Subject: Bone-anchored leg for tender

We run the prosthetics service of a public health authority. We are preparing a tender for a bone-anchored above-knee leg, left side, for amputees who cannot bear a socket. We need the whole chain from the implant in the thigh bone to the foot, with an electronically controlled knee. We expect to fit 250 a year.

Wearers weigh up to 125 kg. The knee must bend at least 110 degrees. It must resist bending with at least 100 N m anywhere from straight to 90 degrees, for stairs and chairs. It must run 24 hours on a charge and must not collapse when the battery is flat. Walking twists the leg with up to 10 N m; in a fall it must let go before 40 N m. In any fall, something outside the body must yield before the implant does.

Our surgeons ream the bone to 18 mm, opened to 25 mm near the cut end, and at least 170 mm deep. Metals in the body must meet ISO 5832. The knee's centre may lie at most 190 mm below the cut end. The shank must fit within 120 by 120 mm, to go under trousers. The leg, without its shoe, must weigh less than 4 kg. The foot goes into a 27 cm shoe with a 20 mm sole.

Legs get sweat, rain and mud, so the electronics must meet IP67. Wearers take the leg off each night with one key, and it must go back on at the same angle. Our clinics stock 34 mm tubes and four-screw pyramid fittings, and need at least 6 degrees of adjustment each way above the knee and at the ankle. They must be able to swap a failed unit without opening sealed electronics.

This is a premium product, though price counts in our scoring. We expect a maker with machining, grinding, sheet metal, welding, plastics and electronics shops, and outside foundries, forges, platers, heat treaters and suppliers of composites and fluid parts.

The designer's answer:

**What the leg has to carry**

1. The heaviest wearer presses with 125 × 9.81 = 1,226 N. On the toes, 140 mm ahead of the ankle, that makes 1,226 × 0.14 = 172 N m, taken as 175, which sizes the ankle joint and the tube. The 34 × 2.5 tube in 6061-T6 has a section modulus of 1,816 mm³, so it sees 96 MPa. The knee must brake 100 N m, and a fall may come from any side.

**Holding on to the bone**

2. The implant is in two pieces. A post in one piece with the stem would have to be cut out of the bone if it were damaged. Instead, a 110 mm double cone sits in the stem on a self-locking 1:16 taper, drawn home by an M6 screw.

3. The stem is Ti-6Al-4V to ISO 5832-3, 150 mm long. Sixteen rounded rings hold it against pull. Eight fins, 20 mm across, cut 1 mm into the 18 mm canal and hold it against twist. An outside coater adds porous titanium. The cone is cold-drawn 316 implant bar, left bare.

4. The order of failure is set by section. The connector's titanium neck, 28 outside and 23.5 inside, yields at 1,086 mm³ × 275 MPa = 300 N m, or about 290 with its drain holes. The double cone, 19.8 over an 11 mm bore, yields at 691 mm³ × 690 MPa = 477 N m. In titanium grade 2 the stem's socket would bear an estimated 310 N m without help from the bone. That is too little, as a sideways force at the foot bends the stem's mouth, 690 mm up, more than the neck at 601: 290 × 690 / 601 = 333 N m. In Ti-6Al-4V, which yields at 780 MPa, the socket bears 310 × 780 / 275 = 879.

**Letting go in a twist, and at bedtime**

5. Shear pins alone would work loose and tire: 10 N m at every step is too near their 13 N m. Friction alone would drift with wear. I use both. The wearer's weight seats a PTFE-coated cone in a bronze liner, and a slit, lined bush is closed on the journal above it. Their friction is estimated at 11 N m in swing and 15 in standing, so the pins rest in walking.

6. Two brass pins with 1.5 mm notches, 15.5 mm from the axis, break at 2 × 1.77 mm² × 235 MPa × 15.5 mm = 13 N m. The leg then lets go at 28 N m in standing, and at an estimated 35 in a fall. A retaining ring keeps it from dropping off.

7. Three turns of one screw, with a 6 mm key, free the leg. A pin and a flared slit let it back on one way only.

**A knee that brakes instead of driving**

8. A motor giving 100 N m at 60 degrees a second delivers 105 W. A 7.4 Wh cell would last four minutes. A hydraulic damper takes the same torque for the power of two small valves. The knee axis lies 8 mm behind the tube, so standing weight keeps it straight.

9. The damper's rod acts on a 25 mm lever. Its arm about the knee is 15.2 mm when straight, 24.6 at 45 degrees and 20.3 at 90. On the 25 mm bore, 100 N m at the worst place needs 6.6 kN, or 13.4 MPa. A relief valve opens at 16 MPa, which is 7.85 kN: 119 N m straight, 193 at 45 degrees and 159 at 90. It also protects the bone in a fall that folds the knee. The block is rated at 21 MPa.

10. One valve would tie bending and straightening together, so each has its own. Oil thrust on a valve core is about 80 N, which costs 80 N × 0.08 × 2.2 mm = 0.014 N m at its washer. The 10 mm gear motor gives 0.03.

11. The rod displaces 78.5 mm² × 43.5 mm = 3.4 cm³. A sealed piston takes this up against nitrogen at 18 bar and a coil spring, which also straighten the knee.

12. Two polyurethane bumpers stop extension. A cross pin in a soft sleeve stops flexion at 125 degrees.

**One frame for pivots, stops and tube**

13. Bolted side plates would put joints between the knee and trunnion bores. Milling from solid would turn most of a block into chips. An A356 investment casting with 3 mm walls carries the bores, stops and tube collar in one piece, and 250 a year pays for the wax die. The collar is slit along its whole length and grips 37 mm of tube with one M5 screw.

**Setting the angles**

14. Four M8 screws at 15 N m push with 15 / (0.2 × 0.008) = 9.4 kN each. The receiver and ankle adapter are therefore tempered 420 stainless instead of aluminium. The pyramids are hardened 420.

**A foot that gives**

15. A rigid keel with rubber blocks would return little at push-off. I buy graded carbon leaves: a J-shaped forefoot with a split toe, and a heel leaf over which a rubber wedge sits. A moulded polyurethane shell covers them.

**Water, leads and a flat cell**

16. The covers let water in and out; each unit is sealed by itself. The cell and main board share a gasketed case. Printed nylon has pores that would let water through, so case and lid are sealed with resin under vacuum. Five leads leave it through seals and part at sealed connectors on the frame's flanks, so units come off with the case shut.

17. If the cell drops out, a 220 mF capacitor gives at least 0.07 C. Parking the flexion valve at high resistance takes 0.03 C.

**Making 250 a year**

- Turned, some also milled or ground: implant, release, shafts, pyramids, receivers, valves and most damper internals.
- Milled: knee head, foot adapter, rod eye and cylinder block. The block's cylinder and reservoir are hard anodised and honed.
- Nylon powder printing, without moulds: covers, case, caps and motor hood.
- Moulded: heel wedge and foot shell. Laser cut: gasket, cell pad and toe pads.
- Bought: leaves, gear motors, check and relief valves, seals, composite bushes, cell, load sensor and connectors.

**Putting it together**

1. Fit the damper's valves, pistons, gland and motors; fill it under vacuum, then charge it with gas.
2. Press bushes into the frame; fit bumpers, the closed case and the stop pin.
3. Press the pyramids in and pin them. Hang the head on its shaft and the damper on its trunnion pins, and join the two.
4. Add the angle sensor, tube, leads, covers and foot.
5. At the clinic, draw the cone into the stem, fit the release, clamp the leg on and align it.

For service, the covers unscrew, the leads unplug and the damper comes off with its three pins.

**Check against the brief**

- 125 kg wearer: to be tested on the whole leg.
- 100 N m to 90 degrees: met by calculation, 119 at the worst place. At full bend only 50 N m remains.
- 110 degrees: met, 125.
- 24 hours: met by calculation, 7.4 Wh / 0.2 W = 37 hours.
- Flat battery: met on charge; to be tested.
- Twist, 10 held and release below 40 N m: to be tested. In swing, 11 against 10 is thin, and friction will vary. The pins must be renewed at an interval set by a fatigue test on worn liners before release.
- Implant yields last: missed by calculation. When the neck yields at 290 N m, a sideways force at the foot puts 333 on the stem's mouth. There the socket bears 879, and the double cone, 19.8 over a 6.6 mm bore, 757 mm³ × 690 MPa = 522. But a force at the knee, 71 mm below the neck and 160 below the mouth, puts 290 × 160 / 71 = 654 there, and bends the cone first. Beyond its socket the stem thins, and relies on the bone to share the bending; how much the bone must take, and whether it can, is still to be worked out. Before release, neck and cone must be sized anew for both forces and tested. With this cone the neck may yield at no more than 522 × 71 / 160 = 232 N m, yet it must bear the toes' 175 at every step, and the yield of titanium grade 2 varies by more than that gap.
- Bone: met in depth, with 141 mm in it; the stem's taper from 25 to 20 mm needs matching reaming, to be agreed with the surgeons.
- ISO 5832: met for the 316 bar, the stem and the locking screw, which are bought to it. The titanium that the coater sprays on the stem must be ordered to it too. The cone has no gold plating, which would lie outside it. The bare taper's wear and corrosion in the stem are to be tested.
- Knee within 190 mm: met, 169.
- 120 × 120 mm: met, 98 × 106.
- Under 4 kg: estimated at 3, from like legs; to be weighed.
- 27 cm shoe: met, the shell is 265 mm long, and its flat underside lies 20 mm above the floor, for the sole.
- IP67: to be tested.
- One key, one angle: met, with a 6 mm key, and a 3 mm pin in a 3.3 mm slit.
- 34 mm tube, pyramids and 6 degrees: met, 7 each way.
- Swapping units: met, as all five leads part outside the closed case.
- Price: not costed; parts and assembly must be priced at 250 a year before the bid.

Long descents heat the oil. At 80 °C the knee parks at high resistance until it cools, which can make the wearer stumble. A buzzer warns from 65 °C; a trial on long stairs must show that this leaves time to stop and rest.

The changes required before release are not yet in the model: it still has the neck and cone at their present sizes, and it lacks a renewal interval for the pins.

design.py (build123d, millimetres) builds the pieces and their assembly, and ends with product, the parts list, where each made piece names the folder of its shop programs. Its other words: bodies: what moves as one, the first standing still; joins: how the copies of a body hold; joints: a tree, each at 0 in the pose drawn; after: joints that move first; holds_by: the pair that keeps a setting, or hand, or load; lifted: off the floor for this move; flexible: thin and springy; stops: copies that meet at the end of a range; loops: pins that close a linkage; springs: their two ends; cables: drawn only; order: each copy with the way it comes from, and how far; show: about six seconds of the product at work; stands: false if it is held, hung or bolted down; mounted: what a wall, door or bench holds; comes_out: pulls right out; prop: only held or worked on; flexes: a piece that bends as the hinge; carries: the load of its use; yearly: how many are made in a year; spec: the ratings, loads, sizes and flows of such a product; drives: what moves each axis; tools: tool points with their payload. Part 1 of 4:

FILE: design.py
"""Bone-anchored above-knee prosthesis, left side: implant, overload release, processor-controlled hydraulic knee, tube and spring foot."""

import functools
from math import atan2, cos, degrees, hypot, radians, sin, sqrt, tan

from build123d import *


# ---------------------------------------------------------------- the leg's axis, from the floor up; the toes point to -y
INSOLE_Z = 20  # the sandal's footbed
LOWER_PYRAMID_Z = 129  # centre of the lower dome
KNEE_Z, KNEE_Y = 530, 8  # the knee axis lies behind the tube, so that weight keeps it straight
UPPER_PYRAMID_Z = 540
CONNECTOR_Z = 591
BUSH_Z, SLEEVE_Z, CONE_Z = 608, 596.5, 609.5
STEM_Z = 690
TOE_OUT = 7
FLEXION, ALIGNMENT, ALIGNMENT_TURN, FOOT_FLEX = 125, 7, 3, 10
WEARER_KG, PUSH_OFF = 125, 140  # the heaviest wearer; N m about the ankle
WEIGHT = round(WEARER_KG * 9.81)
EDGE, PIN_PRESS = 0.5, 0.03  # lead-in chamfers; a dowel's hole is so much smaller than the dowel
DRILL_POINT = 118
UP, DOWN, FRONT, REAR, OUTWARD, INWARD = (0, 0, 1), (0, 0, -1), (0, -1, 0), (0, 1, 0), (1, 0, 0), (-1, 0, 0)
SIDES = (1, -1)
BASE = (Align.CENTER, Align.CENTER, Align.MIN)
HANGING = (Align.CENTER, Align.CENTER, Align.MAX)

# Turned outlines are rows of (diameter, height), with a radius where an arc leads to that row (+ bulges, - is hollow).
# Grooves are (root diameter, from, to), round-bottomed ones (root diameter, height, width), threads (diameter, pitch, from, to).

# ---------------------------------------------------------------- implant
# Both cones run out into the post without a step. The double cone yields at 480 N m, and the stem's socket, even without the bone round it, at 880.
# Outside the body the knee's relief valve gives way at 200 N m or less, and in any other direction the connector's neck at 290.
TAPER = 1 / 16  # on the diameter; the upper cone is an 18/20 implant taper
CONE_L, POST_D = 110, 20
LOWER_CONE_L, UPPER_CONE_L = 17, 32
LOWER_TIP_D, UPPER_TIP_D = POST_D - LOWER_CONE_L * TAPER, POST_D - UPPER_CONE_L * TAPER
CONE_OUTSIDE = [(LOWER_TIP_D - 1, 0), (LOWER_TIP_D + EDGE * TAPER, EDGE), (POST_D, LOWER_CONE_L), (POST_D, CONE_L - UPPER_CONE_L), (UPPER_TIP_D + EDGE * TAPER, CONE_L - EDGE), (UPPER_TIP_D - 1, CONE_L)]
LOCK_SEAT, LOCK_HEAD_D, LOCK_SHANK_D, LOCK_SCREW_L = 14, 11, 6.6, 110  # the M6 locking screw's head lies inside the sleeve
LOCK_BORE = [(LOCK_HEAD_D, 0), (LOCK_HEAD_D, LOCK_SEAT - EDGE), (LOCK_HEAD_D - 2 * EDGE, LOCK_SEAT, EDGE)]
CONE_THREAD = (12, 1, 0, 8)
CONE_FLATS, CONE_FLAT_Z, CONE_FLAT_L, CONE_FLAT_R = 18, 44, 12, 2  # for the counter-holder and the puller; at the sides, where walking bends it least
KEY_D, KEY_L, KEY_Z, KEY_SLOT_W, KEY_SLOT_END, KEY_REACH = 3, 4, 2.3, 3.1, 4.5, 7.8  # the slot leaves the taper 2 mm to draw

STEM_L, STEM_D, STEM_COLLAR_D, STEM_SOCKET_L, STEM_NOSE_D = 150, 20, 29, 32, 16
STEM_BODY_D, STEM_BODY_FROM, STEM_BODY_TO, STEM_WAIST = 25, 9, 39, 82
STEM_OUTSIDE = [(STEM_COLLAR_D - 1, 0), (STEM_COLLAR_D, EDGE), (STEM_COLLAR_D, 6), (STEM_BODY_D, STEM_BODY_FROM), (STEM_BODY_D, STEM_BODY_TO), (STEM_D, STEM_WAIST), (STEM_D, STEM_L - 22), (STEM_NOSE_D, STEM_L - 4), (STEM_NOSE_D - 8, STEM_L, 4)]
# Bone grows into round-bottomed rings, whose 900 mm2 of flank hold the stem against pull; none lies over the socket's floor
ANCHOR_PITCH, ANCHOR_W, ANCHOR_DEPTH = 3, 2, 0.8
ANCHOR_RIM_R = 0.3  # rounded rims spare the surgeon's glove, and the porous coat holds on them
ANCHORS = [(STEM_BODY_D - 2 * ANCHOR_DEPTH - (STEM_BODY_D - STEM_D) * max(z - STEM_BODY_TO, 0) / (STEM_WAIST - STEM_BODY_TO), z, ANCHOR_W)
              for first, count in ((12, 3), (42, 13)) for z in range(first, first + count * ANCHOR_PITCH, ANCHOR_PITCH)]
STEM_MOUTH_D = UPPER_TIP_D + (CONE_Z + CONE_L - STEM_Z) * TAPER
STEM_SOCKET = [(STEM_MOUTH_D + 1, 0), (STEM_MOUTH_D - EDGE * TAPER, EDGE), (STEM_MOUTH_D - STEM_SOCKET_L * TAPER, STEM_SOCKET_L)]
STEM_HOLE = dict(at=(0, 0, STEM_SOCKET_L), along=UP, d=5, depth=17, tap=6, tap_depth=14)
FLUTES, FLUTE_D, FLUTE_DEPTH, FLUTE_FROM, FLUTE_TO = 8, 10, 1.8, 84, STEM_L  # they leave eight fins, which cut 1 mm into a canal reamed to 18

# ---------------------------------------------------------------- overload release and connector
# The sleeve is held without play: the wearer's weight seats its cone in the lower liner, and the connector's taper closes the slit safety bush on its journal.
# The cone is coated with PTFE, and the bush lined with it. Their friction, 11 N m in swing and 15 under the wearer, carries the 10 N m of walking, so the pins rest until it slips.
# The pins break at 13 N m: the leg lets go at 28 N m in standing, and at 35 under the thrust and bending of a fall.
UPPER_LINER, LINER_GLUE = (24, 27, 10), 0.05  # bore, outside, length; its seam stays open, so that it closes with the bush
BUSH_D, BUSH_L, BUSH_TAPER, FLANGE_D, FLANGE_T, BUSH_FLOAT = 36.5, 13, 7 / 24, 36.6, 3.5, 0.5  # a 7:24 taper lets go by itself; the bush floats along the journal until it grips
SHEAR_Z = BUSH_Z + BUSH_L + BUSH_FLOAT / 2
SLEEVE_D, SPIGOT_D, SPIGOT_L = UPPER_LINER[0], 21.3, 9.1


def on_spigot(z):
    return SPIGOT_D - (SLEEVE_Z + SPIGOT_L - z) * BUSH_TAPER


SLEEVE_L = BUSH_Z + BUSH_L + BUSH_FLOAT - SLEEVE_Z
SLEEVE_TOP, SLEEVE_FLOOR = SLEEVE_L + FLANGE_T, CONE_Z - SLEEVE_Z - 1.5
SLEEVE_OUTSIDE = [(on_spigot(SLEEVE_Z) - 0.6, 0), (on_spigot(SLEEVE_Z + EDGE), EDGE), (SPIGOT_D, SPIGOT_L), (SLEEVE_D - 0.6, SPIGOT_L), (SLEEVE_D, SPIGOT_L + 0.3), (SLEEVE_D, SLEEVE_L), (FLANGE_D, SLEEVE_L),
                  (FLANGE_D, SLEEVE_TOP - EDGE), (FLANGE_D - 1, SLEEVE_TOP)]
LINER_D, LINER_PRESS, LINER_Z, LINER_L = 23.5, 0.04, 595.8, 9.3
LINER_OUTSIDE = [(LINER_D - 0.6, 0), (LINER_D + LINER_PRESS, EDGE), (LINER_D + LINER_PRESS, LINER_L)]
LINER_INSIDE = [(on_spigot(LINER_Z), 0), (on_spigot(LINER_Z + LINER_L - 0.3), LINER_L - 0.3), (on_spigot(LINER_Z + LINER_L) + EDGE, LINER_L)]
SLEEVE_MOUTH_D = LOWER_TIP_D + (SLEEVE_Z + SLEEVE_TOP - CONE_Z) * TAPER
SLEEVE_TAPER = [(SLEEVE_MOUTH_D - (SLEEVE_TOP - SLEEVE_FLOOR) * TAPER, SLEEVE_FLOOR), (SLEEVE_MOUTH_D - EDGE * TAPER, SLEEVE_TOP - EDGE), (SLEEVE_MOUTH_D + 0.6, SLEEVE_TOP)]
END_HEAD_D, END_HEAD_T, END_SEAT, END_SCREW_L, END_HOLE_D = 16, 3, 3.2, 16.3, 12.5
SLEEVE_INSIDE = [(END_HEAD_D + EDGE, 0), (END_HEAD_D + EDGE, END_SEAT), (END_HOLE_D, END_SEAT), (END_HOLE_D, SLEEVE_FLOOR), *SLEEVE_TAPER]
RING_D, RING_T = 27.2, 0.9  # the retaining ring keeps the leg on once the pins have gone
RING_GROOVE = (23.1, BUSH_Z - BUSH_FLOAT - SLEEVE_Z - 1, BUSH_Z - BUSH_FLOAT - SLEEVE_Z)
SHEAR_D, SHEAR_NOTCH_D, SHEAR_R, SHEAR_STEP = 2.4, 1.5, 15.5, 20  # the arcs of holes set the foot's rotation
SHEAR_TIP, SHEAR_SEAT, SHEAR_HEAD_D, SHEAR_HEAD_T = -3.25, BUSH_FLOAT / 2 + FLANGE_T, 4.5, 2  # from the shear plane; the head seats on the flange
SHEAR_TOP, SHEAR_KEY, SHEAR_KEY_DEPTH, SHEAR_OUT = SHEAR_SEAT + SHEAR_HEAD_T, 1.5, 1.2, 2880  # degrees that screw a pin out
SHEAR_NOTCH, SHEAR_THREAD, SHEAR_RELIEF = (SHEAR_NOTCH_D, 0, 1), (3, 0.5, 0.5, SHEAR_SEAT - 1), (2.3, SHEAR_SEAT - 1, SHEAR_SEAT)
SHEAR_PIN_OUTSIDE = [(SHEAR_D - 0.6, SHEAR_TIP), (SHEAR_D - 0.05, SHEAR_TIP + 0.3), (SHEAR_D - 0.05, 0), (3, SHEAR_THREAD[2] - 0.1), (3, SHEAR_SEAT), (SHEAR_HEAD_D, SHEAR_SEAT),
                     (SHEAR_HEAD_D, SHEAR_TOP - 0.3), (SHEAR_HEAD_D - 0.6, SHEAR_TOP)]
SHEAR_PIN_HOLE = dict(at=(0, 0, SHEAR_TOP), along=DOWN, d=SHEAR_KEY + 0.05, depth=SHEAR_KEY_DEPTH + 0.4)
SLEEVE_HOLES = [dict(at=(SHEAR_R * sin(radians(k * SHEAR_STEP)), s * SHEAR_R * cos(radians(k * SHEAR_STEP)), SLEEVE_TOP), along=DOWN, d=2.5, depth=FLANGE_T + 2, tap=3, tap_depth=FLANGE_T + 1.2)
                for s in SIDES for k in (-1, 0, 1)]
SLEEVE_HOLES += [dict(at=(0, SLEEVE_D / 2, CONE_Z + KEY_Z - SLEEVE_Z), along=FRONT, d=KEY_D - 0.2, depth=5, ream=KEY_D - 0.02)]


def on_bush_taper(z):
    return BUSH_D - (BUSH_Z + BUSH_L - z) * BUSH_TAPER


BUSH_OUTSIDE = [(on_bush_taper(BUSH_Z) - 1, 0), (on_bush_taper(BUSH_Z + EDGE), EDGE), (on_bush_taper(BUSH_Z + BUSH_L - 0.3), BUSH_L - 0.3), (BUSH_D - 0.6, BUSH_L)]
BUSH_BORE, BUSH_LIP = UPPER_LINER[0] + EDGE, BUSH_L - UPPER_LINER[2]
BUSH_SEAT_D = UPPER_LINER[1] + LINER_GLUE
BUSH_INSIDE = [(BUSH_BORE, 0), (BUSH_BORE, BUSH_LIP), (BUSH_SEAT_D, BUSH_LIP), (BUSH_SEAT_D, BUSH_L - 0.3), (BUSH_SEAT_D + 0.4, BUSH_L)]
JAW_Z, JAW_D, JAW_HEAD_D, JAW_TIP_D, JAW_DRAW, JAW_SEAT_DEPTH = 615, 9, 11, 4, 0.3, 3.15  # the seat lies higher than the jaw, which bears on its lower flank and draws the taper home
JAW_SEAT = dict(at=(-BUSH_D / 2, 0, JAW_Z + JAW_DRAW - BUSH_Z), along=OUTWARD, d=JAW_TIP_D, depth=8, countersink=JAW_TIP_D + 2 * JAW_SEAT_DEPTH)
SHEAR_SLOT_DEPTH = 0.6 - SHEAR_TIP - BUSH_FLOAT / 2  # the pins' slots are open to the outside, so broken tips drop out when the leg is taken off
CLOCK_Z, CLOCK_X, SLIT_W, CLOCK_MOUTH_W, CLOCK_FLARE = 617, 16.5, 3.3, 8, 6  # a pin in the connector finds the bush's flared slit; turned otherwise, the leg stops 10 mm short
END_SCREW_OUTSIDE = [(END_HEAD_D - 1, -END_HEAD_T), (END_HEAD_D, EDGE - END_HEAD_T), (END_HEAD_D, 0), (12, 0), (12, END_SCREW_L - 0.7), (10.6, END_SCREW_L)]
END_SCREW_RELIEF, END_SCREW_THREAD = (10.5, 5, 7), (12, 1, 7, END_SCREW_L)
HEX_KEY, HEX_PILOT_D = 6, 6.1
SOCKET_DEPTH, SOCKET_PILOT_DEPTH = 5, 6.5
END_SCREW_HOLE = dict(at=(0, 0, -END_HEAD_T), along=UP, d=HEX_PILOT_D, depth=SOCKET_PILOT_DEPTH)

CLAMP_D, CLAMP_FROM, CLAMP_TO, NECK_D, NECK_TO, PILOT_D, PILOT_L = 41, 16.5, 33, 28, 10.5, 30, 5
LINER_FLOOR, LINER_TOP = LINER_Z - CONNECTOR_Z, LINER_Z + LINER_L - CONNECTOR_Z
CONNECTOR_OUTSIDE = [(PILOT_D - 1, -PILOT_L), (PILOT_D - 0.05, EDGE - PILOT_L), (PILOT_D - 0.05, 0.1), (39, 0.1), (39, 1.5), (NECK_D, 9, 30), (NECK_D, NECK_TO), (CLAMP_D, CLAMP_FROM)]
SOCKET_FROM, SOCKET_TO = BUSH_Z - EDGE - CONNECTOR_Z, BUSH_Z + BUSH_L - CONNECTOR_Z
CONNECTOR_INSIDE = [(LINER_D, LINER_FLOOR), (LINER_D, LINER_TOP - EDGE), (LINER_D + 1, LINER_TOP), (RING_D, LINER_TOP), (on_bush_taper(BUSH_Z - EDGE), SOCKET_FROM),
                    (BUSH_D, SOCKET_TO), (FLANGE_D + 0.8, SOCKET_TO + 0.4), (FLANGE_D + 0.8, CLAMP_TO - 0.4), (FLANGE_D + 1.6, CLAMP_TO)]
JAW_BOSS_X, JAW_BOSS_W, JAW_BOSS_R, JAW_ROOM = 29, 18, 3.5, 9.5
JAW_THREAD = (12, 1, 0, 8)
NECK_FLATS, NECK_FLATS_TO = 32, 8  # for a spanner
SPOT_D, SPOT_DEPTH, SPOT_ANGLE = 9, 0.7, 42  # two round seats in the clamp's front, to either side
PLATE_SCREW_R, PLATE_TAP_DEPTH, PLATE_HOLE_DEPTH = 10, 7.2, 8.4
PLATE_SCREWS = [(PLATE_SCREW_R * cos(radians(a)), PLATE_SCREW_R * sin(radians(a))) for a in (45, 135, 225, 315)]
CLOCK_HOLE = dict(at=(CLAMP_D / 2, 0, CLOCK_Z - CONNECTOR_Z), along=INWARD, d=KEY_D - 0.2, depth=5, ream=KEY_D - 0.02)
# Sweat and water run down the bush's slit and out under the clamp; what passes the cone leaves by a sump, to the rear
SUMP_D, SUMP_FLOOR, NECK_FLARE = 8, 0.8, Vector((CLAMP_D - NECK_D) / 2, 0, CLAMP_FROM - NECK_TO).normalized()
CONNECTOR_DRAINS = [dict(at=tuple(Vector(NECK_D / 2, 0, NECK_TO) + NECK_FLARE * 2.7), along=(-NECK_FLARE.Z, 0, NECK_FLARE.X), d=2.5, depth=4), dict(at=(0, NECK_FLATS / 2, SUMP_FLOOR + 1.6), along=FRONT, d=3, depth=14)]
JAW_TIP_X, JAW_L, JAW_HEAD_T, JAW_BACK = BUSH_D / 2 - JAW_SEAT_DEPTH + JAW_DRAW, 7.1, 2.5, 3  # three turns of the clamp screw free the bush; 6 N m draws it home with 2 kN
JAW_OUTSIDE = [(JAW_TIP_D, 0), (JAW_D - 0.1, (JAW_D - 0.1 - JAW_TIP_D) / 2), (JAW_D - 0.1, JAW_L - JAW_HEAD_T), (JAW_HEAD_D - 0.2, JAW_L - JAW_HEAD_T), (JAW_HEAD_D - 0.2, JAW_L - 0.3), (JAW_HEAD_D - 0.8, JAW_L)]
CLAMP_SCREW_L, CLAMP_HEAD_D, CLAMP_HEAD_L = 17.5, 15.5, 5
CLAMP_SCREW_OUTSIDE = [(10.6, 0), (12, 0.7), (12, 9.5), (13, 9.5), (13, CLAMP_SCREW_L - CLAMP_HEAD_L), (CLAMP_HEAD_D - 1, CLAMP_SCREW_L - CLAMP_HEAD_L), (CLAMP_HEAD_D, CLAMP_SCREW_L - CLAMP_HEAD_L + EDGE),
                       (CLAMP_HEAD_D, CLAMP_SCREW_L - EDGE), (CLAMP_HEAD_D - 1, CLAMP_SCREW_L)]
CLAMP_SCREW_RELIEF, CLAMP_SCREW_THREAD = (10.5, 7.5, 9.5), (12, 1, 0, 7.5)

PLATE_D, PLATE_L, PLATE_FLOOR, PLATE_BORE = 41.5, 14.5, 7, 36
PLATE_OUTSIDE = [(PLATE_D - 1.4, -PLATE_L), (PLATE_D, 0.7 - PLATE_L), (PLATE_D, -1), (PLATE_D - 2, 0)]
PLATE_INSIDE = [(PLATE_BORE + 1, -PLATE_L), (PLATE_BORE, EDGE - PLATE_L), (PLATE_BORE, -PLATE_FLOOR)]
PLATE_RECESS = [(PILOT_D, -PILOT_L), (PILOT_D, -EDGE), (PILOT_D + 1, 0)]
PLATE_HOLES = [dict(at=(x, y, -PILOT_L), along=DOWN, d=5.3, depth=PLATE_FLOOR - PILOT_L + 2) for x, y in PLATE_SCREWS]

# ---------------------------------------------------------------- four-screw prosthetic pyramid and its receivers, about the dome's centre
DOME_R, DOME_D, PYRAMID_SEAT, PYRAMID_FOOT, PYRAMID_TOP, PYRAMID_W, PYRAMID_LEAN = 25, 36, 16, 23, 33, 16.5, 14


def on_dome(d):
    return d, sqrt(DOME_R**2 - (d / 2) ** 2)


PYRAMID_D = 2 * sqrt(DOME_R**2 - PYRAMID_FOOT**2)
PYRAMID_FOOT_W = PYRAMID_W - 2 * (PYRAMID_TOP - PYRAMID_FOOT) * tan(radians(PYRAMID_LEAN))
# The wearer's weight on the toe pads, 175 N m, makes 200 MPa in the neck's fillet and 330 in the spigot's relief; the hardened steel endures 550.
PYRAMID_FILLET = 2
STUD_D, STUD_L, STUD_PRESS, STUD_PILOT, STUD_RELIEF_D, STUD_RELIEF_R, STUD_MOUTH = 22, 16, 0.04, 3, 21.4, 1.5, 1.2  # a pressed spigot
STUD_END, STUD_HOLE_DEPTH = PYRAMID_SEAT - STUD_L, STUD_L + 0.3
# A key pin near the seat's mouth finds the keyway while the pilot is still free to turn, and brings the cross holes within 0.06 mm; the spring pin takes that up
STUD_KEY_DROP, STUD_KEY_L, STUD_KEY_REACH = 3.5, 8, 10
STUD_PIN_D, STUD_PIN_L, STUD_PIN_WALL, STUD_PIN_DROP = 6, 35, 1.2, 9.5
PYRAMID_OUTSIDE = [(STUD_D - 1, STUD_END), (STUD_D - 0.02, STUD_END + EDGE), (STUD_D - 0.02, STUD_END + STUD_PILOT), (STUD_D + STUD_PRESS, STUD_END + STUD_PILOT + 0.3), (STUD_D + STUD_PRESS, PYRAMID_SEAT - STUD_RELIEF_R - 1.2),
                   (STUD_RELIEF_D, PYRAMID_SEAT - STUD_RELIEF_R), (STUD_RELIEF_D + 2 * STUD_RELIEF_R, PYRAMID_SEAT, -STUD_RELIEF_R), (DOME_D, PYRAMID_SEAT), on_dome(DOME_D), (PYRAMID_D, PYRAMID_FOOT, DOME_R),
                   (PYRAMID_D, PYRAMID_TOP - EDGE), (PYRAMID_D - 1, PYRAMID_TOP)]
PYRAMID_HOLE = dict(at=(STUD_D / 2, 0, PYRAMID_SEAT - STUD_PIN_DROP), along=INWARD, d=STUD_PIN_D, depth=STUD_D + 2, countersink=STUD_PIN_D + 2)
SEAT_D, CAVITY_W, CAVITY_R, CAVITY_BORE = 32, 25, 7, 24
RIM = on_dome(SEAT_D)[1]
SEAT = [on_dome(SEAT_D), (*on_dome(CAVITY_BORE), DOME_R)]
SET_SCREW_L = 14
SET_SCREW_Z, SET_SCREW_RUN, SET_SCREW_BACK = 28.5, 13, 1260  # height on the pyramid's face; from there to the outside; degrees that a screw is backed off
SET_SCREW_X = PYRAMID_W / 2 - (PYRAMID_TOP - SET_SCREW_Z) * tan(radians(PYRAMID_LEAN))
SET_SCREW_SIDES = {"outer": 0, "rear": 90, "inner": 180, "front": 270}
SET_SCREWS = [Rot(0, 0, a) * Pos(SET_SCREW_X, 0, SET_SCREW_Z) * Rot(0, 90 + PYRAMID_LEAN, 0) for a in SET_SCREW_SIDES.values()]
RECEIVER_HOLES = [dict(at=tuple((s * Pos(0, 0, SET_SCREW_RUN)).position), along=tuple(-s.z_axis.direction), d=6.8, depth=13, tap=8, tap_depth=11) for s in SET_SCREWS]
RECEIVER_TOP, RECEIVER_SHOULDER, RECEIVER_ROOF = CONNECTOR_Z - PLATE_FLOOR - UPPER_PYRAMID_Z, 35.5, 4
RECEIVER_OUTSIDE = [(33.6, RIM), (34.6, RIM + EDGE), (37.5, 30), (37.5, RECEIVER_SHOULDER), (PLATE_BORE - 0.06, RECEIVER_SHOULDER), (PLATE_BORE - 0.06, RECEIVER_TOP - 1), (PLATE_BORE - 2, RECEIVER_TOP)]
RECEIVER_INSIDE = [*SEAT, (CAVITY_BORE, RECEIVER_TOP - RECEIVER_ROOF)]
ROOF_HOLES = [dict(at=(x, y, RECEIVER_TOP), along=DOWN, d=5.3, depth=RECEIVER_ROOF + 0.5) for x, y in PLATE_SCREWS]

TUBE_D, TUBE_WALL, TUBE_FROM, TUBE_TO = 34, 2.5, 183, 332  # 34 mm prosthetic tube
ANKLE_TOP, ANKLE_SOCKET, ANKLE_CAVITY_TOP, ANKLE_BORE = 77, TUBE_FROM - LOWER_PYRAMID_Z, 37, 30
ANKLE_OUTSIDE = [(37, RIM), (38.5, RIM + 0.75), (38.5, 22), (36.5, 24), (36.5, 34), (38.5, 35), (38.5, 37.5), (35, 41), (35, 52), (38.5, 53.5), (38.5, 56.5), (37.5, 58), (37.5, 68), (40, 69.5), (40, ANKLE_TOP - 1.5), (37, ANKLE_TOP)]
ANKLE_INSIDE = [*SEAT, (CAVITY_BORE, ANKLE_CAVITY_TOP), (ANKLE_BORE, ANKLE_CAVITY_TOP), (ANKLE_BORE, ANKLE_SOCKET), (TUBE_D + 0.1, ANKLE_SOCKET), (TUBE_D + 0.1, ANKLE_TOP - EDGE), (TUBE_D + 1.1, ANKLE_TOP)]
TUBE_SCREW_Z, TUBE_SCREW_SEAT = 72.5, 20
TUBE_RING = (33, 2)  # an O-ring on the adapter's mouth keeps water from the bond
ANKLE_HOLES = RECEIVER_HOLES + [dict(at=(s * TUBE_SCREW_SEAT, 0, TUBE_SCREW_Z), along=(-s, 0, 0), d=2.5, depth=6, tap=3, tap_depth=4.5) for s in SIDES]
TUBE_HOLES = [dict(at=(s * TUBE_D / 2, 0, TUBE_SCREW_Z - ANKLE_SOCKET), along=(-s, 0, 0), d=3.2, depth=4.5) for s in SIDES]  # the screws' ends back up the bond
GAUGE_Z, GAUGE_L, GAUGE_BORE = 255, 28, 20  # water runs through the sensor and out at the ankle adapter's drain
DRAIN_WAY = Vector(1, -1, 0).normalized()
ANKLE_DRAIN = dict(at=tuple(Vector(0, 0, 25.5) - DRAIN_WAY * 18.25), along=tuple(DRAIN_WAY), d=2.5, depth=5)

# ---------------------------------------------------------------- knee head and pivot, about the knee axis
HEAD_W, HUB_R, LOBE_R, LEVER, LEVER_ANGLE = 36, 14, 10, 25, 45  # the lever's dead centre, at 138 degrees, lies beyond the flexion stop
HEAD_TOP = UPPER_PYRAMID_Z + PYRAMID_SEAT - KNEE_Z
HEAD_NOSE, HEAD_CHIN, HEAD_NOSE_R, HEAD_FILLET = -34, 4, 7, 5.5
LEVER_Y, LEVER_Z = LEVER * cos(radians(LEVER_ANGLE)), LEVER * sin(radians(LEVER_ANGLE))
FORK_W, FORK_FLOOR, ROD_PIN_D, ROD_PIN_FLAT = 14, 5.5, 8, 3.4  # eye and rod stay 0.9 clear of floor and shaft when the head lies on its ledge
FORK_WEB, FORK_STEP, FORK_STEP_R = 7.8, 10, 5.5  # above this step the fork is shallower, and leaves a wall behind the pyramid's spigot
ROD_PIN_OUTSIDE = [(ROD_PIN_D - 0.8, -HEAD_W / 2), (ROD_PIN_D - 0.02, 0.8 - HEAD_W / 2), (ROD_PIN_D - 0.02, HEAD_W / 2 - 0.8), (ROD_PIN_D - 0.8, HEAD_W / 2)]  # f7 in the eye's bush
SHAFT_D, SHAFT_L, SHAFT_BORE, SHAFT_FLAT, SHAFT_FLAT_W, SHAFT_FLAT_X, SHAFT_SCREW_ANGLE = 15, 61.6, 9, 6.7, 6, 12.5, -50
SHAFT_OUTSIDE = [(SHAFT_D - 1, -SHAFT_L / 2), (SHAFT_D - 0.025, 1 - SHAFT_L / 2), (SHAFT_D - 0.025, SHAFT_L / 2 - 1), (SHAFT_D - 1, SHAFT_L / 2)]
SHAFT_SCREW_WAY = Vector(0, cos(radians(SHAFT_SCREW_ANGLE)), sin(radians(SHAFT_SCREW_ANGLE)))
HEAD_HOLES = [dict(at=tuple(Vector(SHAFT_FLAT_X, 0, 0) + SHAFT_SCREW_WAY * HUB_R), along=tuple(-SHAFT_SCREW_WAY), d=4.2, depth=11, tap=5, tap_depth=9)]
LEVER_WAY = Vector(0, LEVER_Y, LEVER_Z) / LEVER
HEAD_HOLES += [dict(at=tuple(Vector(SHAFT_FLAT_X, 0, 0) + LEVER_WAY * (LEVER + LOBE_R)), along=tuple(-LEVER_WAY), d=3.3, depth=9.5, tap=4, tap_depth=8)]
WASHER_D, WASHER_T, WASHER_SUNK, WASHER_PRESS, WASHER_BORE = 24, 2.2, 1.2, 0.08, 15.5
WASHER_OUTSIDE = [(WASHER_D - 0.5, 0), (WASHER_D + WASHER_PRESS, 0.3), (WASHER_D + WASHER_PRESS, WASHER_T)]
BEARING_D, BEARING_L = 17, 12  # dry composite bushes, which bear water and small swings
MAGNET_D, MAGNET_T, MAGNET_SEAT_D, CUP_L = 6, 2.5, 6.1, 6
CUP_OUTSIDE = [(SHAFT_BORE - 1, -CUP_L), (SHAFT_BORE - 0.05, EDGE - CUP_L), (SHAFT_BORE - 0.05, 0)]
CAP_D, CAP_T, CAP_ROOF, CAP_SCREW_R, CAP_NOTCH_ANGLE = 34, 4.3, 1.2, 13.7, 40
ANGLE_BOARD_D, BOARD_T = 20, 1
# 60 N m squeezes the bumpers by 11%, and they fill 80% of their pockets when the head meets the ledge, at 80 N m.
BUMPER_D, BUMPER_T, BUMPER_X, BUMPER_Y = 14, 8, 9.5, -19
BUMPER_POCKET_D, BUMPER_SEAT_D, BUMPER_SEAT_H, BUMPER_DRAIN_W = 17, 14.3, 0.8, 8
STOP_PIN_D, STOP_PIN_L, STOP_SLEEVE_D, STOP_SLEEVE_BORE = 8, 60, 16, 7.7
STOP_PIN = (Pos(0, KNEE_Y, 0) * Rot(LEVER_ANGLE - FLEXION, 0, 0) * Pos(0, LEVER, -LOBE_R - STOP_SLEEVE_D / 2)).position

# ---------------------------------------------------------------- frame, about the tube's axis at knee height
FRAME_HALF, FRAME_WALL, FRAME_FRONT, FRAME_CORNER, FRAME_TOP, FRAME_BOTTOM = 31.5, 3, -41, 24, 17, -235
FRAME_ROWS = [(FRAME_BOTTOM, 21, -21, 20.7), (-216, 24.3, -25, 21.8), (-201, 28, -28, 23), (-185, 31.3, -34, 24), (-168, FRAME_HALF, -38.5, FRAME_CORNER), (-148, FRAME_HALF, FRAME_FRONT, FRAME_CORNER)]  # height, half width, front, corner
FRAME_BACK_EDGE = [(20, -16), (14, -45), (26, -112), (23, -175), (18, -199), (0, FRAME_BOTTOM)]
FRAME_BROW, FRAME_BROW_Y, BOSS_R = 8, -12, 17
CHEEK_X, CHEEK_STOCK, CHEEK_FROM = HEAD_W / 2 + WASHER_T - WASHER_SUNK + 0.05, 0.5, -6.5
LEDGE_Y, LEDGE_TOP, LEDGE_T, STOP_BOSS_R = -9, 2.5, 12, 6  # the head meets the ledge 2.5 degrees into the bumpers
TRUNNION_Z, TRUNNION_BOSS_R, TRUNNION_CHEEK_X, TRUNNION_SEAT_X, TRUNNION_SPOT_D = -175, 11, 23.5, 30.5, 19
COLLAR_D, COLLAR_TOP, COLLAR_HOLE, COLLAR_SLIT, COLLAR_BORE = 41, -195, 28, 2, TUBE_D + 0.05
HAUNCH = [(TRUNNION_CHEEK_X + 0.7, -158), (TRUNNION_CHEEK_X + 0.7, -185), (TRUNNION_CHEEK_X - 0.6, -190.5), (COLLAR_D / 2 - 3, COLLAR_TOP)]  # carries the damper's thrust into the collar
LUG_REAR, LUG_R = 29, 7  # lug and slit run the collar's whole length, so that it closes evenly on the tube
LUG_OUTLINE = [(COLLAR_D / 2, 0), (COLLAR_D / 2, 13), (8, LUG_REAR)]
LUG_X, LUG_Y, LUG_Z, LUG_SEAT_D, LUG_SCREW_L = 9, 22.5, -216, 10, 20  # the M5 clamp screw lies close to the tube, and is tightened to 4 N m
CASE_SEAT_Y, CASE_BOSS_D, CASE_MID, CASE_EAR = -28, 9, -96, 66.5
COVER_SCREWS, EAR_T, EAR_R = [(38.5, -88), (36.5, -150)], 3, 3.6
KNEE_SCREW_Y, KNEE_SCREW_Z = -14, -9
CABLE_SLOT_Y, CABLE_SLOT_Z, CABLE_SLOT_W, CABLE_SLOT_L, CABLE_SLOT_DEPTH = -26, CASE_MID - 20.5, 8, 34, 9  # the case's leads pass through with their sockets on
FRAME_SIDE_HOLES = [dict(at=(s * FRAME_HALF, KNEE_Y, z), along=(-s, 0, 0), d=1.6, depth=7, tap=2, tap_depth=5.5) for s in SIDES for z in (CAP_SCREW_R, -CAP_SCREW_R)]
FRAME_SIDE_HOLES += [dict(at=(s * FRAME_HALF, KNEE_SCREW_Y, KNEE_SCREW_Z), along=(-s, 0, 0), d=2.5, depth=8, tap=3, tap_depth=6.5) for s in SIDES]
FRAME_REAR_HOLES = [dict(at=(0, CASE_SEAT_Y, CASE_MID + s * CASE_EAR), along=FRONT, d=2.5, depth=8, tap=3, tap_depth=6.5) for s in SIDES]
FRAME_REAR_HOLES += [dict(at=(s * x, EAR_T / 2, z), along=FRONT, d=3.2, depth=EAR_T + 1) for s in SIDES for x, z in COVER_SCREWS]
TRUNNION_D, TRUNNION_L, TRUNNION_HEAD_D, TRUNNION_HEAD_T = 10, 14, 18, 2.5
TRUNNION_SHANK = TRUNNION_SEAT_X - TRUNNION_CHEEK_X - 0.1
TRUNNION_OUTSIDE = [(TRUNNION_D - 1, -TRUNNION_L), (TRUNNION_D - 0.03, 0.8 - TRUNNION_L), (TRUNNION_D - 0.03, -TRUNNION_SHANK), (12.6, -TRUNNION_SHANK), (14, 0.7 - TRUNNION_SHANK), (14, 0), (TRUNNION_HEAD_D, 0),
                    (TRUNNION_HEAD_D, TRUNNION_HEAD_T - 1), (TRUNNION_HEAD_D - 2, TRUNNION_HEAD_T)]
TRUNNION_RELIEF, TRUNNION_THREAD = (12.5, -1.6, 0), (14, 1, -TRUNNION_SHANK, -1.6)

# ---------------------------------------------------------------- damper, about its trunnions, z along the rod
DAMPER_L = hypot(KNEE_Y + LEVER_Y, LEVER_Z - TRUNNION_Z)
DAMPER_LEAN = degrees(atan2(KNEE_Y + LEVER_Y, LEVER_Z - TRUNNION_Z))
STROKE = DAMPER_L - hypot(KNEE_Y + LEVER * cos(radians(LEVER_ANGLE - FLEXION)), LEVER * sin(radians(LEVER_ANGLE - FLEXION)) - TRUNNION_Z)
BLOCK_BOTTOM, VALVE_FROM, VALVE_TO, BLOCK_TOP = -12, 24, 58, 121
BORE_D, BORE_FLOOR, BARREL_R, RESERVOIR_D, RESERVOIR_TOP, RESERVOIR_R = 25, 44, 16.5, 22, 37, 15.5
GLAND_BORE, GLAND_BORE_FROM, SEAL_LEAD = 26, 100.5, 0.45  # the piston's seal passes the top port without touching it
VALVE_X, VALVE_Y, VALVE_D, VALVE_SEAT, VALVE_FLOOR = 14, 20, 10, 38, 32.5
BLOCK_HALF, BLOCK_FRONT, BLOCK_REAR, BLOCK_FRONT_R, BLOCK_REAR_R = 24, -17, 30, 14, 9
RIB_W, RIB_REAR, RIB_R, RIB_FILLET = 12, 28, 3, 6.5
PIVOT_X, PIVOT_W, PIVOT_R, PIVOT_FILLET, PIVOT_BORE, PIVOT_DEPTH = TRUNNION_CHEEK_X - 1.2, 20, 2, 5.5, 12, 6.5  # the damper keeps end play when the tube clamp draws the cheeks in
GLAND_THREAD_D, GLAND_TAP_DEPTH, GLAND_HOLE_DEPTH = 28, 8, 9.5
CAP_THREAD_D, CAP_TAP_DEPTH, CAP_HOLE_DEPTH = 24, 8, 9.5
CHECK_D, CHECK_BORE, CHECK_L, CHECK_SEAT, CHECK_PORT_D, GALLERY_D = 6, 5.93, 7, 38.5, 4, 6.6
RELIEF_Y, RELIEF_BAR = -8, 160  # the relief valve in the floor lets the lower chamber off into the reservoir
RETURN_Z, FLEXION_Z, PRESSURE_Z, TOP_PORT_Z, PORT_D = 34.5, 45.8, 48.5, 102.5, 3.3
FLEXION_PORT = Vector(-VALVE_X, VALVE_Y, 0).normalized()
PLUG_D, PLUG_L = 4, 4
OIL_WAYS = [dict(at=at, along=along, d=PORT_D, depth=depth) for at, along, depth in [
    ((BLOCK_HALF, VALVE_Y, RETURN_Z), INWARD, BLOCK_HALF + VALVE_X),  # return gallery under both valves
    ((0, BLOCK_REAR, RETURN_Z), FRONT, 22),  # return gallery to the reservoir
    ((BLOCK_HALF, VALVE_Y, PRESSURE_Z), INWARD, BLOCK_HALF),  # riser to the extension valve
    (tuple(FLEXION_PORT * 34.8 + Vector(0, 0, FLEXION_Z)), tuple(-FLEXION_PORT), 25),  # lower chamber to the flexion valve
    ((0, RIB_REAR, TOP_PORT_Z), FRONT, 18)]]  # upper chamber to the riser
PLUG_SEATS = [{**hole, "d": PLUG_D, "depth": PLUG_L} for hole in OIL_WAYS]
HOOD_SCREW_X, HOOD_SCREW_Z = 6.5, 54
HOOD_HOLES = [dict(at=(s * HOOD_SCREW_X, BLOCK_REAR, HOOD_SCREW_Z), along=FRONT, d=2.05, depth=6, tap=2.5, tap_depth=4.7) for s in SIDES]
THERMISTOR_HOLE = dict(at=(-20.5, 5, VALVE_TO), along=DOWN, d=2.5, depth=8, tap=3, tap_depth=6.5)  # between the cylinder and the flexion valve, where the oil is hottest
THERMISTOR_THREAD, THERMISTOR_FLATS, THERMISTOR_H = (3, 0.5, -5, 0), 5.5, 7
RISER_HOLE = dict(at=(0, VALVE_Y, BLOCK_TOP), along=DOWN, d=GALLERY_D, depth=BLOCK_TOP - PRESSURE_Z + 2)
FILL_HOLE = dict(at=(0, VALVE_Y, BLOCK_TOP), along=DOWN, d=7, depth=11.3, tap=8, pitch=1, tap_depth=9.8)
FILL_L, FILL_HEAD_D, FILL_HEAD_T, FILL_KEY, FILL_KEY_DEPTH = 15.5, 9.6, 1.5, 4, 3
FILL_OUTSIDE = [(GALLERY_D - 0.8, -FILL_L), (GALLERY_D - 0.05, 0.4 - FILL_L), (GALLERY_D - 0.05, -8.2), (8, -7.5), (8, 0), (FILL_HEAD_D, 0), (FILL_HEAD_D, FILL_HEAD_T - 0.4), (FILL_HEAD_D - 0.8, FILL_HEAD_T)]
FILL_GROOVES, FILL_THREAD = [(GALLERY_D - 1.6, -14.2, -12.8), (6.6, -1.5, 0)], (8, 1, -8.2, -1.5)  # O-ring 5 x 1, thread relief
FILL_PILOT = dict(at=(0, 0, FILL_HEAD_T), along=DOWN, d=FILL_KEY + 0.1, depth=FILL_KEY_DEPTH + 1)
RISER_PORT = dict(at=(0, VALVE_Y, CHECK_SEAT), along=DOWN, d=CHECK_PORT_D, depth=CHECK_SEAT - VALVE_FLOOR)
HOOD_WALL, HOOD_R, HOOD_FRONT, HOOD_TOP = 1.5, 9.5, 12, 119

ROD_D, ROD_L, ROD_STUD, EYE_R, EYE_W, EYE_SHANK, EYE_SHANK_W, EYE_BORE, EYE_FILLET = 10, 71, 11, 9, 12, 22, 12, 10, 4.5
PISTON_L, PISTON_TOP = 11, DAMPER_L - EYE_SHANK - ROD_L
ROD_OUTSIDE = [(6.6, -PISTON_L), (8, 0.7 - PISTON_L), (8, 0), (ROD_D - 0.02, 0), (ROD_D - 0.02, ROD_L - 1.5), (ROD_D - 1.1, ROD_L), (8, ROD_L), (8, ROD_L + ROD_STUD - 0.7), (6.6, ROD_L + ROD_STUD)]
ROD_RELIEFS, ROD_THREADS = [(6.6, -2, 0), (6.6, ROD_L, ROD_L + 2)], [(8, 1, -PISTON_L, -2), (8, 1, ROD_L + 2, ROD_L + ROD_STUD)]
EYE_HOLE = dict(at=(0, 0, -EYE_SHANK), along=UP, d=7, depth=14, tap=8, pitch=1, tap_depth=12.5)
PISTON_OUTSIDE = [(BORE_D - 1, -PISTON_L), (BORE_D - 0.3, 0.35 - PISTON_L), (BORE_D - 0.3, -1), (BORE_D - 1.3, 0)]
PISTON_GROOVE, BAND_GROOVE, PISTON_THREAD = (17.5, -5.9, -2.7), (22, -9.8, -7.3), (8, 1, -PISTON_L, 0)  # ISO 7425-1 housing 25 x 17.5 x 3.2; guide band 2.5 x 1.5
GLIDE_BORE, GLIDE_W = 21.9, 3.1  # the endless ring is stretched over a cone into its groove, and drawn back to size by a sleeve
GLAND_L, GLAND_HEAD_D, GLAND_HEAD_T, GLAND_FLATS, GLAND_FLATS_FROM = 16.5, 30, 6, 27, 1.5
GLAND_OUTSIDE = [(GLAND_BORE - 1, -GLAND_L), (GLAND_BORE - 0.05, 1 - GLAND_L), (GLAND_BORE - 0.05, -6.5), (GLAND_THREAD_D - 1.4, -6.5), (GLAND_THREAD_D, -5.8), (GLAND_THREAD_D, 0), (GLAND_HEAD_D, 0), (GLAND_HEAD_D, GLAND_HEAD_T - 1), (GLAND_HEAD_D - 2, GLAND_HEAD_T)]
SEAL_D, SEAL_H, RETAINER_D, RETAINER_T, GUIDE_D, GUIDE_L, WIPER_D, WIPER_H = 18, 5, 19, 1.5, 12, 10, 15, 3.5
SEAL_SEAT = -GLAND_L + RETAINER_T + SEAL_H + 1
GLAND_INSIDE = [(RETAINER_D, -GLAND_L), (RETAINER_D, RETAINER_T - GLAND_L), (SEAL_D, RETAINER_T - GLAND_L), (SEAL_D, SEAL_SEAT), (ROD_D + 0.3, SEAL_SEAT), (ROD_D + 0.3, SEAL_SEAT + 1.5), (GUIDE_D, SEAL_SEAT + 1.5),
                (GUIDE_D, GLAND_HEAD_T - WIPER_H), (WIPER_D, GLAND_HEAD_T - WIPER_H), (WIPER_D, GLAND_HEAD_T)]
GLAND_GROOVES, GLAND_THREAD = [(22.8, -14.4, -11.7), (26.5, -1.6, 0)], (GLAND_THREAD_D, 1, -6.5, -1.6)  # O-ring 22 x 2, thread relief
RETAINER_OUTSIDE, RETAINER_BORE = [(RETAINER_D + 0.07, 0), (RETAINER_D + 0.07, RETAINER_T - 0.3), (RETAINER_D - 0.4, RETAINER_T)], 12
# The reservoir piston's boss meets the roof before its O-ring reaches the return port. While the damper is filled, an M4 screw through the cap holds it back by the reserve.
FLOAT_L, FLOAT_RECESS, SPRING_ROOM_D, FLOAT_BOSS_D, FLOAT_BOSS_H, FLOAT_RESERVE = 12, 8, 17, 8, 4.5, 3.5
FLOAT_TOP = RESERVOIR_TOP - FLOAT_BOSS_H - FLOAT_RESERVE
FLOAT_HOLE = dict(at=(0, 0, FLOAT_RECESS - FLOAT_L), along=UP, d=3.3, depth=6, tap=4, tap_depth=4.8)
FLOAT_TRAVEL = STROKE * (ROD_D / RESERVOIR_D) ** 2  # takes up the oil that the rod displaces
FLOAT_OUTSIDE = [(RESERVOIR_D - 1, -FLOAT_L), (RESERVOIR_D - 0.1, EDGE - FLOAT_L), (RESERVOIR_D - 0.1, -EDGE), (RESERVOIR_D - 1, 0), (FLOAT_BOSS_D, 0), (FLOAT_BOSS_D, FLOAT_BOSS_H - EDGE), (FLOAT_BOSS_D - 1, FLOAT_BOSS_H)]
FLOAT_GROOVE = (18.8, -4.7, -2)  # O-ring 18 x 2
# The extension spring is nitrogen, sealed in behind the reservoir piston. With the coil spring it pushes the rod out with 160 N, or 2.4 N m, when the knee is straight,
# and with 220 N, or 5.5 N m, at 60 degrees; the seals' drag takes 0.6 N m of that. The 8.4 cm3 of gas reach 37 bar at the flexion stop.
GAS_BAR = 18
BASE_CAP_L, BASE_CAP_SEAT, BASE_CAP_HEAD_D, BASE_CAP_HEAD_T, BASE_CAP_FLATS = 15, 3, 30, 3, 27
BASE_CAP_RELIEF, BASE_CAP_THREAD, BASE_CAP_GROOVE = (22.5, 0, 1.6), (CAP_THREAD_D, 1, 1.6, 6.5), (18.8, 10.8, 13.5)  # O-ring 18 x 2
BASE_CAP_OUTSIDE = [(BASE_CAP_HEAD_D - 1, -BASE_CAP_HEAD_T), (BASE_CAP_HEAD_D, EDGE - BASE_CAP_HEAD_T), (BASE_CAP_HEAD_D, 0), (CAP_THREAD_D, 0), (CAP_THREAD_D, BASE_CAP_THREAD[3] - 0.7), (CAP_THREAD_D - 1.4, BASE_CAP_THREAD[3]),
                    (RESERVOIR_D - 0.1, BASE_CAP_THREAD[3]), (RESERVOIR_D - 0.1, BASE_CAP_L - EDGE), (RESERVOIR_D - 1, BASE_CAP_L)]
GAS_THREAD, GAS_HEAD_D, GAS_HEAD_T = (6, 1, -BASE_CAP_HEAD_T - BASE_CAP_SEAT, 0), 10, 2
SPRING_D, SPRING_WIRE, SPRING_COILS, SPRING_FREE = 16.4, 2.2, 7, 42  # 2.1 to 4.6 bar, which refill the chambers even if the gas is lost
SPRING_FROM, SPRING_TO = BLOCK_BOTTOM + BASE_CAP_SEAT, FLOAT_TOP - FLOAT_L + FLOAT_RECESS

CORE_D, CORE_BORE, CORE_BORE_TO, TANG_D, TANG_FLAT, TANG_L = 5, 3, 14.6, 2.5, 1, 4.8
CARTRIDGE_L, CARTRIDGE_CUP_D, CHAMBER_D, MOTOR_SEAT, CARTRIDGE_TOP = VALVE_TO - VALVE_SEAT, 14, 8.8, 31, 39
MOTOR_D, MOTOR_L, MOTOR_SHAFT_L, VALVE_TURN = 10, 36, 5.4, 90
CARTRIDGE_OUTSIDE = [(VALVE_D - 0.8, 0), (VALVE_D + 0.03, 1), (VALVE_D + 0.03, CARTRIDGE_L), (CARTRIDGE_CUP_D, CARTRIDGE_L), (CARTRIDGE_CUP_D, CARTRIDGE_TOP - 0.4), (CARTRIDGE_CUP_D - 0.8, CARTRIDGE_TOP)]

CARTRIDGE_INSIDE = [(CORE_D, 0), (CORE_D, CARTRIDGE_L - 0.8), (CORE_D + 1, CARTRIDGE_L), (CHAMBER_D, CARTRIDGE_L + 1.4), (CHAMBER_D, MOTOR_SEAT), (MOTOR_D + 0.05, MOTOR_SEAT), (MOTOR_D + 0.05, CARTRIDGE_TOP - 0.3), (MOTOR_D + 0.65, CARTRIDGE_TOP)]
CARTRIDGE_PORT = PRESSURE_Z - VALVE_SEAT
CARTRIDGE_GROOVE = (8, FLEXION_Z - VALVE_SEAT - 1.5, CARTRIDGE_PORT + 1.5)
CARTRIDGE_SEAL = (8.5, 14, 15.4)  # O-ring 8.5 x 1
MOTOR_SCREW_Z, WINDOW_WAY = 35, Vector(-1, 1, 0).normalized()
CARTRIDGE_HOLES = [dict(at=(4, 0, CARTRIDGE_PORT), along=INWARD, d=2, depth=10),
                   dict(at=tuple(WINDOW_WAY * CARTRIDGE_CUP_D / 2 + Vector(0, 0, MOTOR_SCREW_Z)), along=tuple(-WINDOW_WAY), d=1.6, depth=4, tap=2, tap_depth=3.2)]
COUPLER_D, COUPLER_FROM, COUPLER_L, COUPLER_SCREWS = 7.5, 21.5, 9, (2.2, 6.8)
CORE_OUTSIDE = [(CORE_D - 0.8, 0), (CORE_D - 0.02, 0.4), (CORE_D - 0.02, COUPLER_FROM), (TANG_D - 0.02, COUPLER_FROM), (TANG_D - 0.02, COUPLER_FROM + 3.6), (TANG_D - 0.6, COUPLER_FROM + 3.9)]
CORE_GROOVE, TANG_FLAT_FROM = (3.24, 16, 17.4), COUPLER_FROM + 0.5  # O-ring 3.1 x 1, squeezed by 12%
CORE_DRAIN = (4.2, 13.5, 14.5)  # leads what leaks from the ports into the core's bore, so the O-ring bears only the reservoir's pressure
# Two slots deepen evenly round the core, and meter from 4 to 50 degrees off the shut stop: under 100 N m each degree lets the knee sink 4 degrees a second faster, up to 190.
# Beyond them the cross port opens for the swing. Angles run from the sleeve's port, with the valve open.
METER_W, METER_DEPTH, METER_FROM, METER_TO, CORE_PORT_D, CORE_PORT_ANGLE = 0.4, 0.55, -62, -16, 2.8, 18
METER_FLOOR = [Vector(CORE_OUTSIDE[1][0] / 2 - k * METER_DEPTH, 0).rotate(Axis.Z, METER_FROM + k * (METER_TO - METER_FROM)) for k in (-0.2, 0.4, 1)]
CORE_PORT_WAY = Vector(OUTWARD).rotate(Axis.Z, CORE_PORT_ANGLE)
CORE_HOLES = [dict(at=tuple(CORE_PORT_WAY * CORE_D / 2 + Vector(0, 0, CARTRIDGE_PORT)), along=tuple(-CORE_PORT_WAY), d=CORE_PORT_D, depth=CORE_D + 1),
              dict(at=(0, CORE_DRAIN[0] / 2, (CORE_DRAIN[1] + CORE_DRAIN[2]) / 2), along=FRONT, d=0.8, depth=1.5)]
# The coupler's lower screw stands out into a window of the sleeve, whose ends are the valve's stops at open and shut.
STOP_SCREW_D, STOP_SCREW_L, WINDOW_Z, WINDOW_W, WINDOW_FLOOR = 2, 5, COUPLER_FROM + COUPLER_SCREWS[0], 2.5, 2.5
BOOT_FROM, BOOT_WALL, BOOT_ROOF = CARTRIDGE_L + 0.3, 0.8, 1.5
COUPLER_OUTSIDE = [(COUPLER_D - 0.6, 0), (COUPLER_D, 0.3), (COUPLER_D, COUPLER_L - 0.3), (COUPLER_D - 0.6, COUPLER_L)]
COUPLER_HOLES = [dict(at=(0, COUPLER_D / 2, z), along=FRONT, d=1.6, depth=3.9, tap=2, tap_depth=3.2) for z in COUPLER_SCREWS]

# ---------------------------------------------------------------- electronics case, lying on its floor
CASE_W, CASE_L, CASE_H, CASE_FLOOR, CASE_R, CASE_Y = 40, 123, 12.3, 1.6, 3, -33
BAY_W, BAY_L, BAY_GAP, LID_T, LID_RIB_H, CASE_EAR_T = 35, 53, 5, 1.6, 2.5, 2.5
GASKET_T, GASKET_GAP, LID_STOP_W, LID_STOP_L = 2, 1.3, 1.1, 3  # the lid is screwed down on six stops, and squeezes the sponge by 35%
LID_Z, LID_STOPS = CASE_H + GASKET_GAP, [(s * (CASE_W - LID_STOP_W) / 2, k * (CASE_L - 2 * CASE_R - LID_STOP_L) / 2) for s in SIDES for k in (-1, 0, 1)]
LID_SCREWS = [(s * 15, k * (CASE_L / 2 - 3)) for s in SIDES for k in (-1, 0, 1)]
MAIN_W, MAIN_L, MAIN_Y, MAIN_Z, POST_L = 31, 50, -29, 4.2, 7
RESERVE_W, RESERVE_L, RESERVE_T, RESERVE_Y = 14, 21, 2.2, 4  # the reserve capacitor, under the board
MAIN_SCREWS, BUZZER = [(-12, -21.5), (12, 21.5)], (1.2, 13.3)
PILOT_22, CLEAR_22, POST_22, REST_D, LID_PILOT_DEPTH, CASE_EDGE = 1.7, 2.4, 5, 3, 8, 0.8  # for 2.2 tapping screws
VENT_D, MEMBRANE_D, MEMBRANE_T = 4, 9, 0.3
SOCKET_H, SOCKET_DEEP, SOCKET_INSET, PLUG_OUT = 4.25, 2.9, 1, 2.05  # JST SH, top entry
# No lead fits where it would do harm: cell and charge lead each have a pole count of their own, and like sockets have supply and ground on like pins.
SOCKETS = {"extension motor": (-MAIN_W / 2, 5.5, 90, 7), "flexion motor": (MAIN_W / 2, 5.5, -90, 7), "angle": (-MAIN_W / 2, 18, 90, 4), "charge": (MAIN_W / 2, -13.5, -90, 2),
           "gauge": (8.5, -MAIN_L / 2, 180, 4), "cell": (0, MAIN_L / 2, 0, 3)}  # x and y on the board's edge, the way it faces, poles
LEAD_Z, LEAD_D, CORES_D, LEAD_SEAL_D, LEAD_HOLE_D = 7, 1.8, 0.6, 8.5, 7.7  # a lead's plug passes its hole, and its moulded-on seal is squeezed by 12%
LEADS = {"angle": (1, -17.5), "extension motor": (1, -33), "flexion motor": (-1, -8), "gauge": (-1, -33), "charge": (-1, -17.5)}  # the leg's side, and the place along the case
# Each lead parts at a sealed connector on the frame's flank, under the covers. The charge lead's has two poles; the others have seven,
# with the motor on 1 and 2, +3V3 on 3, signals on 4 and 5, ground on 6 and the thermistor on 7, so that a swap does no harm.
JOINER_X, JOINER_Y, JOINER_D, JOINER_L, JOINER_THREAD = FRAME_HALF + 4.5, 1, 7, 18, (5, 0.5, -4, 0)
CLIP_Y, CLIP_W, CLIP_T, CLIP_MOUTH = -9, 8, 0.8, 5.6
CELL_W, CELL_L, CELL_T, CELL_BOARD = 34, 52, 10, 4  # pouch cell 103450
CELL_END, PAD_W, PAD_L, PAD_T = BAY_GAP / 2 + BAY_L - 0.5, 26, 40, 3
CHARGE_Z, CHARGE_Y, CHARGE_D, CHARGE_L = -178, 43, 10, 7

# ---------------------------------------------------------------- covers, about the tube's axis at knee height
COVER_WALL, COVER_SEAM, COVER_GAP, COVER_WIDEST = 2.2, -48, 0.4, 6
# height, half width, front, half width of the front panel, its crown, rear, fullness of the rear
COVER_ROWS = [(-238, 21.5, -23.5, 13, 4.5, 32.5, 0.70), (-236.5, 23.5, -25.5, 14, 4.8, 34.5, 0.70), (-232, 25, -27.5, 15, 5, 36, 0.70), (-203, 32, -35.5, 20.5, 6.5, 40, 0.68), (-170, 39.8, -43, 26, 8.5, 46, 0.66),
              (-138, 45.6, -46.5, 29.5, 10, 53, 0.64), (-100, 48.8, -48, 31.5, 11, 57, 0.64), (-70, 45.5, -48.5, 31.5, 11, 53, 0.72), (-45, 39.7, -48, 30.5, 11, 44, 0.87), (-20, 40, -47.5, 30.5, 11, 39, 0.92), (8, 40, -47, 30.5, 11, 38, 0.92)]
BROW_ROWS = [COVER_ROWS[-1], (17, 39.4, -43.3, 29.8, 10.2, 35, 0.92), (23, 38.5, -40.5, 29, 9.6, 30, 0.92), (25.2, 37.6, -39, 28.4, 9.3, 27, 0.92), (26, 36.3, -37.5, 27.4, 9, 25, 0.92)]
OPENING_HALF, OPENING_BOTTOM, OPENING_FRONT, OPENING_R, HEAD_SLOT_W = 24, -92, -28, 16, 39
KNEE_RIB_X, KNEE_RIB_W, KNEE_RIB_FROM, KNEE_RIB_TO = 6, 2.5, -42, 6  # they take a kneeling load to the frame
HUB_CAP_D, HUB_CAP_X, HUB_CAP_EDGE, DIMPLE_D, DIMPLE_DEPTH = 36, 41.2, 1, 5, 0.6  # raised over the knee axis; the dimple marks it for aligning the leg
WAIST_GROOVE_Z, WAIST_GROOVE_W, WAIST_GROOVE_DEPTH = COVER_SEAM + 6, 1.5, 0.6
PANEL_SEAM_W, PANEL_SEAM_DEPTH = 1.2, 0.6  # down each crease of the shin, between its front panel and its flanks
CALF_VENTS, CALF_VENT_W, CALF_VENT_H, CALF_VENT_R = (-122, -222), 18, 12, 2.5  # they air the damper and drain the covers
COVER_BOSS_D, COVER_WELL_D, COVER_PILOT_D = 7.6, 6, 2.4  # for 2.9 tapping screws

# ---------------------------------------------------------------- foot, about the tube's axis on the floor
ADAPTER_TOP, ADAPTER_HALF, ADAPTER_FRONT, ADAPTER_REAR, ADAPTER_FACE, ADAPTER_FLANK = LOWER_PYRAMID_Z + PYRAMID_SEAT, 18.5, -25, 23, 9, -12
ADAPTER_BOTTOM, ADAPTER_CHIN, ADAPTER_R, ADAPTER_ROLL = 95, 21, 4, 3
SHELL_WALL, SHELL_WIDEST = 2.7, 35
HEEL_SLOT_FROM, HEEL_LIP, HEEL_LIP_T, HEEL_LIP_H = 22, 4, 1.2, 5  # the heel spring snaps under this lip
TOE_RIB_FROM, TOE_RIB_TO, TOE_RIB_LEAD = -195, -166, 14  # two ribs hold the toes down
SHELL_FLOOR = INSOLE_Z + SHELL_WALL
SOLE_DRAINS, SOLE_DRAIN_D = [(0, -104), (0, -170), (-23.5, -20), (24, -20)], 5  # they let out the water that runs down the leg
